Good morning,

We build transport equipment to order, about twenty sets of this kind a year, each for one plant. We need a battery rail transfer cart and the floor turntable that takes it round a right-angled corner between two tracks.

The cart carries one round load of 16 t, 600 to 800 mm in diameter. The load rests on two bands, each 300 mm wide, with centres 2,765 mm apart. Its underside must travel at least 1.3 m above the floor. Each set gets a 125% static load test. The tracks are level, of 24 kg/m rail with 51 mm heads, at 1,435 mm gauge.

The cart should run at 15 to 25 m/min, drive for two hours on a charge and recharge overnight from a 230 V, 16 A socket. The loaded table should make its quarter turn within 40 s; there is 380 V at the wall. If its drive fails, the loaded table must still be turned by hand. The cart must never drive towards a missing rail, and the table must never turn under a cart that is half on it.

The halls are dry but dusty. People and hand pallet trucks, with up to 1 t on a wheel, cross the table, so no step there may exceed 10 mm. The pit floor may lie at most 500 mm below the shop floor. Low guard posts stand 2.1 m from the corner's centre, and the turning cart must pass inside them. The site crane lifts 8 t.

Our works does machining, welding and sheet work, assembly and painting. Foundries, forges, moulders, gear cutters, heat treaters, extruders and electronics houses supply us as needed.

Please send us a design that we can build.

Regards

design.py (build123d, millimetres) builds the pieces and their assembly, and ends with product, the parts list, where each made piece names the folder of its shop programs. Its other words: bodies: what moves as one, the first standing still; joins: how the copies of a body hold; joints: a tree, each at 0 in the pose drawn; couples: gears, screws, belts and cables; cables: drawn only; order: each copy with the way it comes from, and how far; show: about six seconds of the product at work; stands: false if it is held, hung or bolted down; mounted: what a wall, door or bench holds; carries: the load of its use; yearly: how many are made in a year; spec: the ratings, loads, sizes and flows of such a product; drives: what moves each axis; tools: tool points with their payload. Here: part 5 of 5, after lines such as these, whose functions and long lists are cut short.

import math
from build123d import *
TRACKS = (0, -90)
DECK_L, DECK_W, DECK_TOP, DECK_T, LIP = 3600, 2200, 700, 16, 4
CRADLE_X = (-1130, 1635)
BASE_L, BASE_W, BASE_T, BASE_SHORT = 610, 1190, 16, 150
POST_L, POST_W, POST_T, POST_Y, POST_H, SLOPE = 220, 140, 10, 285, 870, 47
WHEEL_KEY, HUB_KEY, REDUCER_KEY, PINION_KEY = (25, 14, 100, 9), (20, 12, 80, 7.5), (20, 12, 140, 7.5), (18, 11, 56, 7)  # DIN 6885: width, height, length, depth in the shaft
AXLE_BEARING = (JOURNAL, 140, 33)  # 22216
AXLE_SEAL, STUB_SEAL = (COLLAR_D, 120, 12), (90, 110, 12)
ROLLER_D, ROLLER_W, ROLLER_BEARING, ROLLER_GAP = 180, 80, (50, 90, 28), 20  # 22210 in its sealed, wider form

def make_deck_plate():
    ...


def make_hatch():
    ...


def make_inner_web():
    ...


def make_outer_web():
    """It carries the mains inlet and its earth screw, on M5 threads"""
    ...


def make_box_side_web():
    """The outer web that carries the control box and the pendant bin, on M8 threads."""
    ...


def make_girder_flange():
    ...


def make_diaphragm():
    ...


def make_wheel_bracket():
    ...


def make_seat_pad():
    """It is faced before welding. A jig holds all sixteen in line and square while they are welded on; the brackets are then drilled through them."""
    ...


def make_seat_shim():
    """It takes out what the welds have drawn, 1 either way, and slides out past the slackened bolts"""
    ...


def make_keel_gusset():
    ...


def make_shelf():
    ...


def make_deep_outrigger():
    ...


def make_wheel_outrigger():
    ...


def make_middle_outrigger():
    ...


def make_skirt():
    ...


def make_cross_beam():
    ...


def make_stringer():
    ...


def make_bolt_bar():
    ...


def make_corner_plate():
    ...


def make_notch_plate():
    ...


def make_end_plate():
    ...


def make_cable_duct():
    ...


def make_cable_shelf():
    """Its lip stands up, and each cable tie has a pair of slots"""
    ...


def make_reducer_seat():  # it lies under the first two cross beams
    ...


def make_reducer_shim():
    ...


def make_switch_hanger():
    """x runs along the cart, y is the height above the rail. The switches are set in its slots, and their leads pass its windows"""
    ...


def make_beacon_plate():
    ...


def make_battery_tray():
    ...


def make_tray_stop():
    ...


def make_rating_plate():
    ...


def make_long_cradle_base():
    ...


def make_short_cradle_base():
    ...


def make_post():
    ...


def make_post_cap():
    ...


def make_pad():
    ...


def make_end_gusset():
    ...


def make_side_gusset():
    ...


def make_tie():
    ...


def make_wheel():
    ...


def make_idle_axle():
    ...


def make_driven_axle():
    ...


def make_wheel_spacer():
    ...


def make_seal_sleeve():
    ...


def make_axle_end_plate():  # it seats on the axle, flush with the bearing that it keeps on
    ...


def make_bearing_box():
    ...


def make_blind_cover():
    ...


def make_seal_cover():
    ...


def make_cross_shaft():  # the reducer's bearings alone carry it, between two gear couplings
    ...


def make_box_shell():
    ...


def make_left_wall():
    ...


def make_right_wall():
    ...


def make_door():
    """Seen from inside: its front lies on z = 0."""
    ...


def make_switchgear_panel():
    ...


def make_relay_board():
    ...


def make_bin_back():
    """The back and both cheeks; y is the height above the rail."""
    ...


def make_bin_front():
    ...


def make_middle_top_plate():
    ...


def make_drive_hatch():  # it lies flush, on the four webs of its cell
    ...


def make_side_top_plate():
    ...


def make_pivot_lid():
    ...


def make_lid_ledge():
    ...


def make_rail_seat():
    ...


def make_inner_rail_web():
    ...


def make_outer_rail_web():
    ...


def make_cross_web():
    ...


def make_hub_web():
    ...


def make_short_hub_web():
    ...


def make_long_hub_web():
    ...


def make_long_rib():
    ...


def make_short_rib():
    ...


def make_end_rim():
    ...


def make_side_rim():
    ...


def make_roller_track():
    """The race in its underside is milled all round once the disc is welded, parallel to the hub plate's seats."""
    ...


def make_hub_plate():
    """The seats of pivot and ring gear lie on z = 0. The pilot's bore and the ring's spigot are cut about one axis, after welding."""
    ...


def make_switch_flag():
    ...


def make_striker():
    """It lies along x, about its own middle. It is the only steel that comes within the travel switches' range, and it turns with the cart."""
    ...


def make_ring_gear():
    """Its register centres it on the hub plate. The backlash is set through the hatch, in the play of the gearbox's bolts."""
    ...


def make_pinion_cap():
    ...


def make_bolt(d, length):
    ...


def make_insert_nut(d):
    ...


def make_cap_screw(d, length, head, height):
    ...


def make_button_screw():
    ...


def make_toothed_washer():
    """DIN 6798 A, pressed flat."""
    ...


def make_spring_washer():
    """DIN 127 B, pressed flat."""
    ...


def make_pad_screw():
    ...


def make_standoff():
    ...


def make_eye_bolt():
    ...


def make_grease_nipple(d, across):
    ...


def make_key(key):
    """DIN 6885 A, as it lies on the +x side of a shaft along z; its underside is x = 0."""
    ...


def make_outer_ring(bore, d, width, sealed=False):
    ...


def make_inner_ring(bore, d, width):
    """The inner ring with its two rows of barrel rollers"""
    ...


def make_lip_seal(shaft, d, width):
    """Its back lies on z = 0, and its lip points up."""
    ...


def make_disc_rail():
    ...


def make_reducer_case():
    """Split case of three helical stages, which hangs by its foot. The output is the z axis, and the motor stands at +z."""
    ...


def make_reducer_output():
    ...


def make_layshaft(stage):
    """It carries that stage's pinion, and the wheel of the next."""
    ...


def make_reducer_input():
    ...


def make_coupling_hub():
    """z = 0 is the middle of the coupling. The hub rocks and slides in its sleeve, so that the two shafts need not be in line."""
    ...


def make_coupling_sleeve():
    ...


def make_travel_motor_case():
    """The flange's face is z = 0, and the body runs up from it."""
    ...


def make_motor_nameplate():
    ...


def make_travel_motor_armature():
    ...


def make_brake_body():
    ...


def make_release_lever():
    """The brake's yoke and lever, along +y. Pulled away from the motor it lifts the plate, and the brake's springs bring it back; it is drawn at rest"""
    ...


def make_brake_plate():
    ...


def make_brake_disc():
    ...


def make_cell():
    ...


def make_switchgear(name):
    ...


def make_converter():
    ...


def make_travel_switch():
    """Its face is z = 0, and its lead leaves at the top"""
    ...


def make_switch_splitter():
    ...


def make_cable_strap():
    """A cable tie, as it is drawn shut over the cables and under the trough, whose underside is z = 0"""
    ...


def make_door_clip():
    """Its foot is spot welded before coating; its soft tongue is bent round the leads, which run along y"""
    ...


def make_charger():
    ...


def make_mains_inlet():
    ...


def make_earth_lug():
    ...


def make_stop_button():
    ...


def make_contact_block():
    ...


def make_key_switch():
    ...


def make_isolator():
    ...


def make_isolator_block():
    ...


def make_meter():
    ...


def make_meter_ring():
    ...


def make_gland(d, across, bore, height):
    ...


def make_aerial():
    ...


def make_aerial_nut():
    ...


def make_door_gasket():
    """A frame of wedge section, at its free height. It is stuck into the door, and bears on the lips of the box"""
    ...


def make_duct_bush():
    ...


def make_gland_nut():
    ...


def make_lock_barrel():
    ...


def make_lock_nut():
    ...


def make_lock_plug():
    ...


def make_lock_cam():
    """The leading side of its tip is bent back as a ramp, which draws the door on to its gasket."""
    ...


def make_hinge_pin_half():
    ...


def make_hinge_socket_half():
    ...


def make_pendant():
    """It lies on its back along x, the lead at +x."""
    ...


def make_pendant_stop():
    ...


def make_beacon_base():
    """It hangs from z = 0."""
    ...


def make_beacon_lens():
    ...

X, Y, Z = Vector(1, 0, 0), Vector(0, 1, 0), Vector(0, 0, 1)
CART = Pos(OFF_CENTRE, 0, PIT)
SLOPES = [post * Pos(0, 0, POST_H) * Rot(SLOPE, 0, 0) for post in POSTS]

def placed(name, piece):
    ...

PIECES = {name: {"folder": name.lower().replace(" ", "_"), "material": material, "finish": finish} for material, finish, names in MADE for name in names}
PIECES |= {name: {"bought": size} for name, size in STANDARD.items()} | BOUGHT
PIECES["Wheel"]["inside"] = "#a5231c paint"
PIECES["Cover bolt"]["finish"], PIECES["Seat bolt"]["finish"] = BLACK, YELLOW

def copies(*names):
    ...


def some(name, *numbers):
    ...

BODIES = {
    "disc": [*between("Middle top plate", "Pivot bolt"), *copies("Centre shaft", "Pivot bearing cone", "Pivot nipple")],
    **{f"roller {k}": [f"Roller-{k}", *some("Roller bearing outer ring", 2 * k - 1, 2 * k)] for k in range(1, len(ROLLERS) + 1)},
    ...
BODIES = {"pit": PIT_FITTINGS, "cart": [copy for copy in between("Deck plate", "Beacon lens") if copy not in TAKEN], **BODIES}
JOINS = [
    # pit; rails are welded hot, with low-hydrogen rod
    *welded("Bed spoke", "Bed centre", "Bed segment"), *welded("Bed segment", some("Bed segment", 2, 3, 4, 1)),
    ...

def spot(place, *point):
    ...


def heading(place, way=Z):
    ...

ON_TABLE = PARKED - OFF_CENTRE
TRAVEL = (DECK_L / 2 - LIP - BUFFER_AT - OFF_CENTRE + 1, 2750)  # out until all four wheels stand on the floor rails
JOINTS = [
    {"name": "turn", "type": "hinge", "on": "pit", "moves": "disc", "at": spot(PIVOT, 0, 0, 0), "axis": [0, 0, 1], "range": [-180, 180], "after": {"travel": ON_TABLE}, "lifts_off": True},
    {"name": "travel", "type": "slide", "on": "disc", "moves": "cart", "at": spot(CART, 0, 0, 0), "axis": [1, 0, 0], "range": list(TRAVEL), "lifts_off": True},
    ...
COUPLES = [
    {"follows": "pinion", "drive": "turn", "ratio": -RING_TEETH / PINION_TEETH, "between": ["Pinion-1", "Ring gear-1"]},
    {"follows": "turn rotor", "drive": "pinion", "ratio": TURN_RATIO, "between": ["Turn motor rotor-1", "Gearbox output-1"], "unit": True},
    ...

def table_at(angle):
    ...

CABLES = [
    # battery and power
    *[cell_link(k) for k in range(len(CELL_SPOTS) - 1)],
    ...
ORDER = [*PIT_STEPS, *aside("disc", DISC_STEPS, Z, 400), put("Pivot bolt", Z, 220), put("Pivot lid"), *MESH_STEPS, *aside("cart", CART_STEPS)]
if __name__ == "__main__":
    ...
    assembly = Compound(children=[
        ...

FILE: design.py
        *placed("Pinion cap", make_pinion_cap()),  # Pinion cap
        *placed("Pinion bolt", make_bolt(20, 35)),  # Pinion bolt
        *placed("Middle top plate", make_middle_top_plate()),  # Middle top plate
        *placed("Side top plate", make_side_top_plate()),  # Side top plate
        *placed("Pivot lid", make_pivot_lid()),  # Pivot lid
        *placed("Drive hatch", make_drive_hatch()),  # Drive hatch
        *placed("Lid ledge", make_lid_ledge()),  # Lid ledge
        *placed("Inner rail web", make_inner_rail_web()),  # Inner rail web
        *placed("Outer rail web", make_outer_rail_web()),  # Outer rail web
        *placed("Rail seat", make_rail_seat()),  # Rail seat
        *placed("Disc rail", make_disc_rail()),  # Disc rail
        *placed("Cross web", make_cross_web()),  # Cross web
        *placed("Hub web", make_hub_web()),  # Hub web
        *placed("Short hub web", make_short_hub_web()),  # Short hub web
        *placed("Long hub web", make_long_hub_web()),  # Long hub web
        *placed("Long rib", make_long_rib()),  # Long rib
        *placed("Short rib", make_short_rib()),  # Short rib
        *placed("End rim", make_end_rim()),  # End rim
        *placed("Side rim", make_side_rim()),  # Side rim
        *placed("Roller track", make_roller_track()),  # Roller track
        *placed("Switch flag", make_switch_flag()),  # Switch flag
        *placed("Striker", make_striker()),  # Striker
        *placed("Hub plate", make_hub_plate()),  # Hub plate
        *placed("Ring gear", make_ring_gear()),  # Ring gear
        *placed("Ring bolt", make_bolt(16, 80)),  # Ring bolt
        *placed("Pivot bolt", make_bolt(16, 45)),  # Pivot bolt
        *placed("Deck plate", make_deck_plate()),  # Deck plate
        *placed("Hatch", make_hatch()),  # Hatch
        *placed("Hatch eye", make_eye_bolt()),  # Hatch eye
        *placed("Girder flange", make_girder_flange()),  # Girder flange
        *placed("Inner web", make_inner_web()),  # Inner web
        *placed("Box side web", make_box_side_web()),  # Box side web
        *placed("Outer web", make_outer_web()),  # Outer web
        *placed("Diaphragm", make_diaphragm()),  # Diaphragm
        *placed("Cable duct", make_cable_duct()),  # Cable duct
        *placed("Duct bush", make_duct_bush()),  # Duct bush
        *placed("Wheel bracket", make_wheel_bracket()),  # Wheel bracket
        *placed("Seat pad", make_seat_pad()),  # Seat pad
        *placed("Seat shim", make_seat_shim()),  # Seat shim
        *placed("Keel gusset", make_keel_gusset()),  # Keel gusset
        *placed("Shelf", make_shelf()),  # Shelf
        *placed("Deep outrigger", make_deep_outrigger()),  # Deep outrigger
        *placed("Wheel outrigger", make_wheel_outrigger()),  # Wheel outrigger
        *placed("Middle outrigger", make_middle_outrigger()),  # Middle outrigger
        *placed("Skirt", make_skirt()),  # Skirt
        *placed("Cross beam", make_cross_beam()),  # Cross beam
        *placed("Stringer", make_stringer()),  # Stringer
        *placed("Bolt bar", make_bolt_bar()),  # Bolt bar
        *placed("Corner plate", make_corner_plate()),  # Corner plate
        *placed("Notch plate", make_notch_plate()),  # Notch plate
        *placed("End plate", make_end_plate()),  # End plate
        *placed("Reducer seat", make_reducer_seat()),  # Reducer seat
        *placed("Switch hanger", make_switch_hanger()),  # Switch hanger
        *placed("Beacon plate", make_beacon_plate()),  # Beacon plate
        *placed("Battery tray", make_battery_tray()),  # Battery tray
        *placed("Cable shelf", make_cable_shelf()),  # Cable shelf
        *placed("Tray stop", make_tray_stop()),  # Tray stop
        *placed("Rating plate", make_rating_plate()),  # Rating plate
        *placed("Long cradle base", make_long_cradle_base()),  # Long cradle base
        *placed("Short cradle base", make_short_cradle_base()),  # Short cradle base
        *placed("Post", make_post()),  # Post
        *placed("Post cap", make_post_cap()),  # Post cap
        *placed("Pad", make_pad()),  # Pad
        *placed("Pad screw", make_pad_screw()),  # Pad screw
        *placed("End gusset", make_end_gusset()),  # End gusset
        *placed("Side gusset", make_side_gusset()),  # Side gusset
        *placed("Tie", make_tie()),  # Tie
        *placed("Cradle bolt", make_bolt(20, 55)),  # Cradle bolt
        *placed("Wheel", make_wheel()),  # Wheel
        *placed("Driven axle", make_driven_axle()),  # Driven axle
        *placed("Idle axle", make_idle_axle()),  # Idle axle
        *placed("Wheel key", make_key(WHEEL_KEY)),  # Wheel key
        *placed("Wheel spacer", make_wheel_spacer()),  # Wheel spacer
        *placed("Bearing box", make_bearing_box()),  # Bearing box
        *placed("Axle seal", make_lip_seal(*AXLE_SEAL)),  # Axle seal
        *placed("Axle bearing outer ring", make_outer_ring(*AXLE_BEARING)),  # Axle bearing outer ring
        *placed("Axle end plate", make_axle_end_plate()),  # Axle end plate
        *placed("Axle end bolt", make_bolt(16, 35)),  # Axle end bolt
        *placed("Blind cover", make_blind_cover()),  # Blind cover
        *placed("Seal cover", make_seal_cover()),  # Seal cover
        *placed("Stub seal", make_lip_seal(*STUB_SEAL)),  # Stub seal
        *placed("Cover bolt", make_bolt(10, 25)),  # Cover bolt
        *placed("Box nipple", make_grease_nipple(6, 7)),  # Box nipple
        *placed("Seat bolt", make_bolt(20, 45)),  # Seat bolt
        *placed("Seal sleeve", make_seal_sleeve()),  # Seal sleeve
        *placed("Coupling hub", make_coupling_hub()),  # Coupling hub
        *placed("Coupling sleeve", make_coupling_sleeve()),  # Coupling sleeve
        *placed("Coupling key", make_key(HUB_KEY)),  # Coupling key
        *placed("Coupling bolt", make_bolt(12, 55)),  # Coupling bolt
        *placed("Coupling nut", make_insert_nut(12)),  # Coupling nut
        *placed("Cross shaft", make_cross_shaft()),  # Cross shaft
        *placed("Reducer key", make_key(REDUCER_KEY)),  # Reducer key
        *placed("Reducer case", make_reducer_case()),  # Reducer case
        *placed("Reducer output", make_reducer_output()),  # Reducer output
        *placed("Slow layshaft", make_layshaft(0)),  # Slow layshaft
        *placed("Fast layshaft", make_layshaft(1)),  # Fast layshaft
        *placed("Reducer input", make_reducer_input()),  # Reducer input
        *placed("Travel motor case", make_travel_motor_case()),  # Travel motor case
        *placed("Travel motor armature", make_travel_motor_armature()),  # Travel motor armature
        *placed("Motor nameplate", make_motor_nameplate()),  # Motor nameplate
        *placed("Motor bolt", make_bolt(12, 30)),  # Motor bolt
        *placed("Reducer shim", make_reducer_shim()),  # Reducer shim
        *placed("Reducer bolt", make_bolt(16, 45)),  # Reducer bolt
        *placed("Brake body", make_brake_body()),  # Brake body
        *placed("Brake plate", make_brake_plate()),  # Brake plate
        *placed("Brake disc", make_brake_disc()),  # Brake disc
        *placed("Release lever", make_release_lever()),  # Release lever
        *placed("Brake screw", make_cap_screw(6, 65, 10, 6)),  # Brake screw
        *placed("Cell", make_cell()),  # Cell
        *placed("Charger", make_charger()),  # Charger
        *placed("Battery fuse", make_switchgear("Fuse holder")),  # Battery fuse
        *placed("Charger fuse", make_switchgear("Fuse holder")),  # Charger fuse
        *placed("Mains inlet", make_mains_inlet()),  # Mains inlet
        *placed("Mains gland", make_gland(20, 24, 11.2, 26)),  # Mains gland
        *placed("Small gland", make_gland(12, 15, 6, 18)),  # Small gland
        *placed("Toothed washer", make_toothed_washer()),  # Toothed washer
        *placed("Earth lug", make_earth_lug()),  # Earth lug
        *placed("Spring washer", make_spring_washer()),  # Spring washer
        *placed("Earth screw", make_cap_screw(5, 12, 8.5, 5)),  # Earth screw
        *placed("Travel switch", make_travel_switch()),  # Travel switch
        *placed("Switch screw", make_button_screw()),  # Switch screw
        *placed("Switch splitter", make_switch_splitter()),  # Switch splitter
        *placed("Cable strap", make_cable_strap()),  # Cable strap
        *placed("Box shell", make_box_shell()),  # Box shell
        *placed("Left wall", make_left_wall()),  # Left wall
        *placed("Right wall", make_right_wall()),  # Right wall
        *placed("Door", make_door()),  # Door
        *placed("Door gasket", make_door_gasket()),  # Door gasket
        *placed("Hinge pin half", make_hinge_pin_half()),  # Hinge pin half
        *placed("Hinge socket half", make_hinge_socket_half()),  # Hinge socket half
        *placed("Door clip", make_door_clip()),  # Door clip
        *placed("Switchgear panel", make_switchgear_panel()),  # Switchgear panel
        *placed("Motor controller", make_switchgear("Motor controller")),  # Motor controller
        *placed("Main contactor", make_switchgear("Main contactor")),  # Main contactor
        *placed("Fuse holder", make_switchgear("Fuse holder")),  # Fuse holder
        *placed("Control fuse", make_switchgear("Control fuse")),  # Control fuse
        *placed("Radio receiver", make_switchgear("Radio receiver")),  # Radio receiver
        *placed("Gear screw", make_cap_screw(5, 10, 8.5, 5)),  # Gear screw
        *placed("Foot screw", make_cap_screw(5, 10, 8.5, 5)),  # Foot screw
        *placed("Converter", make_converter()),  # Converter
        *placed("Wall screw", make_button_screw()),  # Wall screw
        *placed("Wall nut", make_insert_nut(5)),  # Wall nut
        *placed("Aerial", make_aerial()),  # Aerial
        *placed("Aerial nut", make_aerial_nut()),  # Aerial nut
        *placed("Standoff", make_standoff()),  # Standoff
        *placed("Relay board", make_relay_board()),  # Relay board
        *placed("Board screw", make_cap_screw(3, 6, 5.5, 3)),  # Board screw
        *placed("Gland", make_gland(20, 24, 11.2, 26)),  # Gland
        *placed("Gland nut", make_gland_nut()),  # Gland nut
        *placed("Isolator", make_isolator()),  # Isolator
        *placed("Isolator block", make_isolator_block()),  # Isolator block
        *placed("Discharge meter", make_meter()),  # Discharge meter
        *placed("Meter ring", make_meter_ring()),  # Meter ring
        *placed("Stop button", make_stop_button()),  # Stop button
        *placed("Stop contacts", make_contact_block()),  # Stop contacts
        *placed("Key switch", make_key_switch()),  # Key switch
        *placed("Key contacts", make_contact_block()),  # Key contacts
        *placed("Lock barrel", make_lock_barrel()),  # Lock barrel
        *placed("Lock nut", make_lock_nut()),  # Lock nut
        *placed("Lock plug", make_lock_plug()),  # Lock plug
        *placed("Lock cam", make_lock_cam()),  # Lock cam
        *placed("Cam screw", make_cap_screw(5, 10, 8.5, 5)),  # Cam screw
        *placed("Box bolt", make_bolt(8, 16)),  # Box bolt
        *placed("Bin back", make_bin_back()),  # Bin back
        *placed("Bin front", make_bin_front()),  # Bin front
        *placed("Pendant", make_pendant()),  # Pendant
        *placed("Pendant stop", make_pendant_stop()),  # Pendant stop
        *placed("Beacon base", make_beacon_base()),  # Beacon base
        *placed("Beacon lens", make_beacon_lens()),  # Beacon lens
        *placed("Roller bearing inner ring", make_inner_ring(*ROLLER_BEARING)),  # Roller bearing inner ring
        *placed("Axle bearing inner ring", make_inner_ring(*AXLE_BEARING)),  # Axle bearing inner ring
    ])


product = {
    "name": "Rail transfer cart on a turntable",
    "yearly": 20,
    "pieces": PIECES,
    "bodies": BODIES,
    "joins": JOINS,
    "joints": JOINTS,
    "couples": COUPLES,
    "drives": [
        # 14 N m x 90 x 0.85 on a wheel of radius 0.2 m
        {"joint": "travel", "by": ["Travel motor case-1", "Travel motor armature-1"], "rated": 5350, "peak": 10700, "speed": 333, "brake": True},
        # 10.2 N m x 180 x 0.7 x 10 x 0.95; the inverter is limited to 120% of that: 910 MPa on hardened flanks that bear 1100, and 150 MPa on the pinion's two keys
        {"joint": "turn", "by": ["Turn motor case-1", "Turn motor rotor-1"], "rated": 12200, "peak": 14600, "speed": 4.7, "brake": True},
    ],
    "tools": [{"on": "Deck plate-1", "at": spot(CART, sum(CRADLE_X) / 2, 0, DECK_TOP + BASE_T + POST_H), "payload_kg": 16000}],
    # a round load of 16 t presses square on the sloping pads of each side
    "carries": [{"on": some("Pad", k + 1, k + 3), "newtons": round(157000 / 2 / math.cos(math.radians(SLOPE)), -2), "way": heading(SLOPES[k], -Z)} for k in (0, 1)],

    # Battery, 48 V 180 Ah: plus through a 130 A fuse in the tray, the isolator, a 100 A fuse and the main contactor to the controller, minus straight to it,
    #   and on to the travel motor (55 A, 110 A at peak), all in 25 mm2. A 5 A fuse, on a short link of the same cable, feeds the converter and the discharge meter.
    # Charger: 230 V 7 A from the inlet on the far girder, whose earth goes to the charger and to a screw of its own on the frame; 48 V 25 A through a 40 A fuse to the battery.
    #   While it is plugged in, its contact inhibits the controller.
    # Controls, 24 V 5 A from the converter: relay board J1 and the radio, which has its aerial outside the box, takes the pendant's lead and gives the controller its direction.
    #   Key switch and stop button (J2) and the stop of pendant and radio (J3) lie in series, and themselves carry all the current of contactor, brake and drive commands (2.7 A).
    #   Behind them K1 holds itself in and feeds the contactor's coil (J7, 0.5 A): after any stop, the key must be turned to start again.
    #   The controller's run contact (J8) starts both beacons (J4, J5, 0.2 A each) and pulls K2, which lifts the brake (J6, 1.7 A). The coils empty into a 30 V suppressor, so they drop fast.
    # Travel limits (J9, fed behind K1): three switches pass 15 over the striker on the disc. Floor, kerb and rails lie 50 or more under them, beyond their range of 30.
    #   350 short of the table's centre K3 takes the controller down to 4 m/min; at 50, K4 cuts the inward command; 30 past it, the final limit's K5 cuts that command again,
    #   and drops K1 with contactor and brake. The cart then drives only outward, with the key held at start. All three relays are held in while their switches are clear,
    #   so a broken lead stops the cart. Their contacts are force-guided and read back: K1 starts only if K5 has dropped, and the cart is not reported centred with K3 or K4 stuck.
    # Interlock, by the radio's second link, to the table's cabinet; without the link both stand still. The hand transmitter and the cabinet are left out
    #   The cart drives, wherever it is, only through the table's contact (J3.3 to J3.4), which nothing bypasses. The cabinet closes it while the table is at rest with both switches
    #   of one track on the flag, and once the cart has left, only at the track that it left by, which the cabinet keeps in mind without power.
    #   The table turns only while no stop is pressed and the cart reports that it is centred: slow-down and stop switch both on the striker (K3, K4, K6), and the final limit clear.
    #   Coming from either side, the flag's first switch slows the table to a tenth and its second stops it. An overshoot of 6 uncovers the first, and the table inches back.
    #   Service mode, by a key on the cabinet, holds the cart's contact open, and inches the empty table to any angle while a button is held.
    # Turntable, from the cabinet on the wall, which has the inverter and its own stop button: 380 V 3.7 A for the motor, 24 V 1.7 A for its brake and 24 V for
    #   the four position switches, through the keyed socket of the junction box, whose earth goes to a screw of its own on the bed.
    #   After a fault, with the cabinet locked off, the loaded table is wound from the service stand at any angle: the handle lifts the brake, and 450 turns at 3.5 N m make a quarter turn.
    "cables": CABLES,
    "order": ORDER,
    "show": [
        {"light": True, "seconds": 0.5},
        {"move": {"travel": TRAVEL[1]}, "seconds": 1.5},
        {"move": {"travel": ON_TABLE}, "seconds": 1.5},
        {"move": table_at(TRACKS[1]), "seconds": 1.5},
        {"move": {"travel": TRAVEL[1]}, "seconds": 1.5},
        {"move": {"travel": ON_TABLE}, "seconds": 1.2},
        {"move": table_at(TRACKS[0]), "seconds": 1},
    ],
    # The bed is anchored in a concrete pit, whose wall also shuts the ring gear and pinion in, and the buffers' feet in the floor round it; the concrete is left out
    "stands": False,
    "mounted": copies("Bed centre", "Bed spoke", "Bed segment", "Sleeper", "Buffer foot"),
    # The volts are the cart's; the table runs on 380 V and the charger on 230 V
    "spec": {"grams": 10800000, "volts": 48},
}
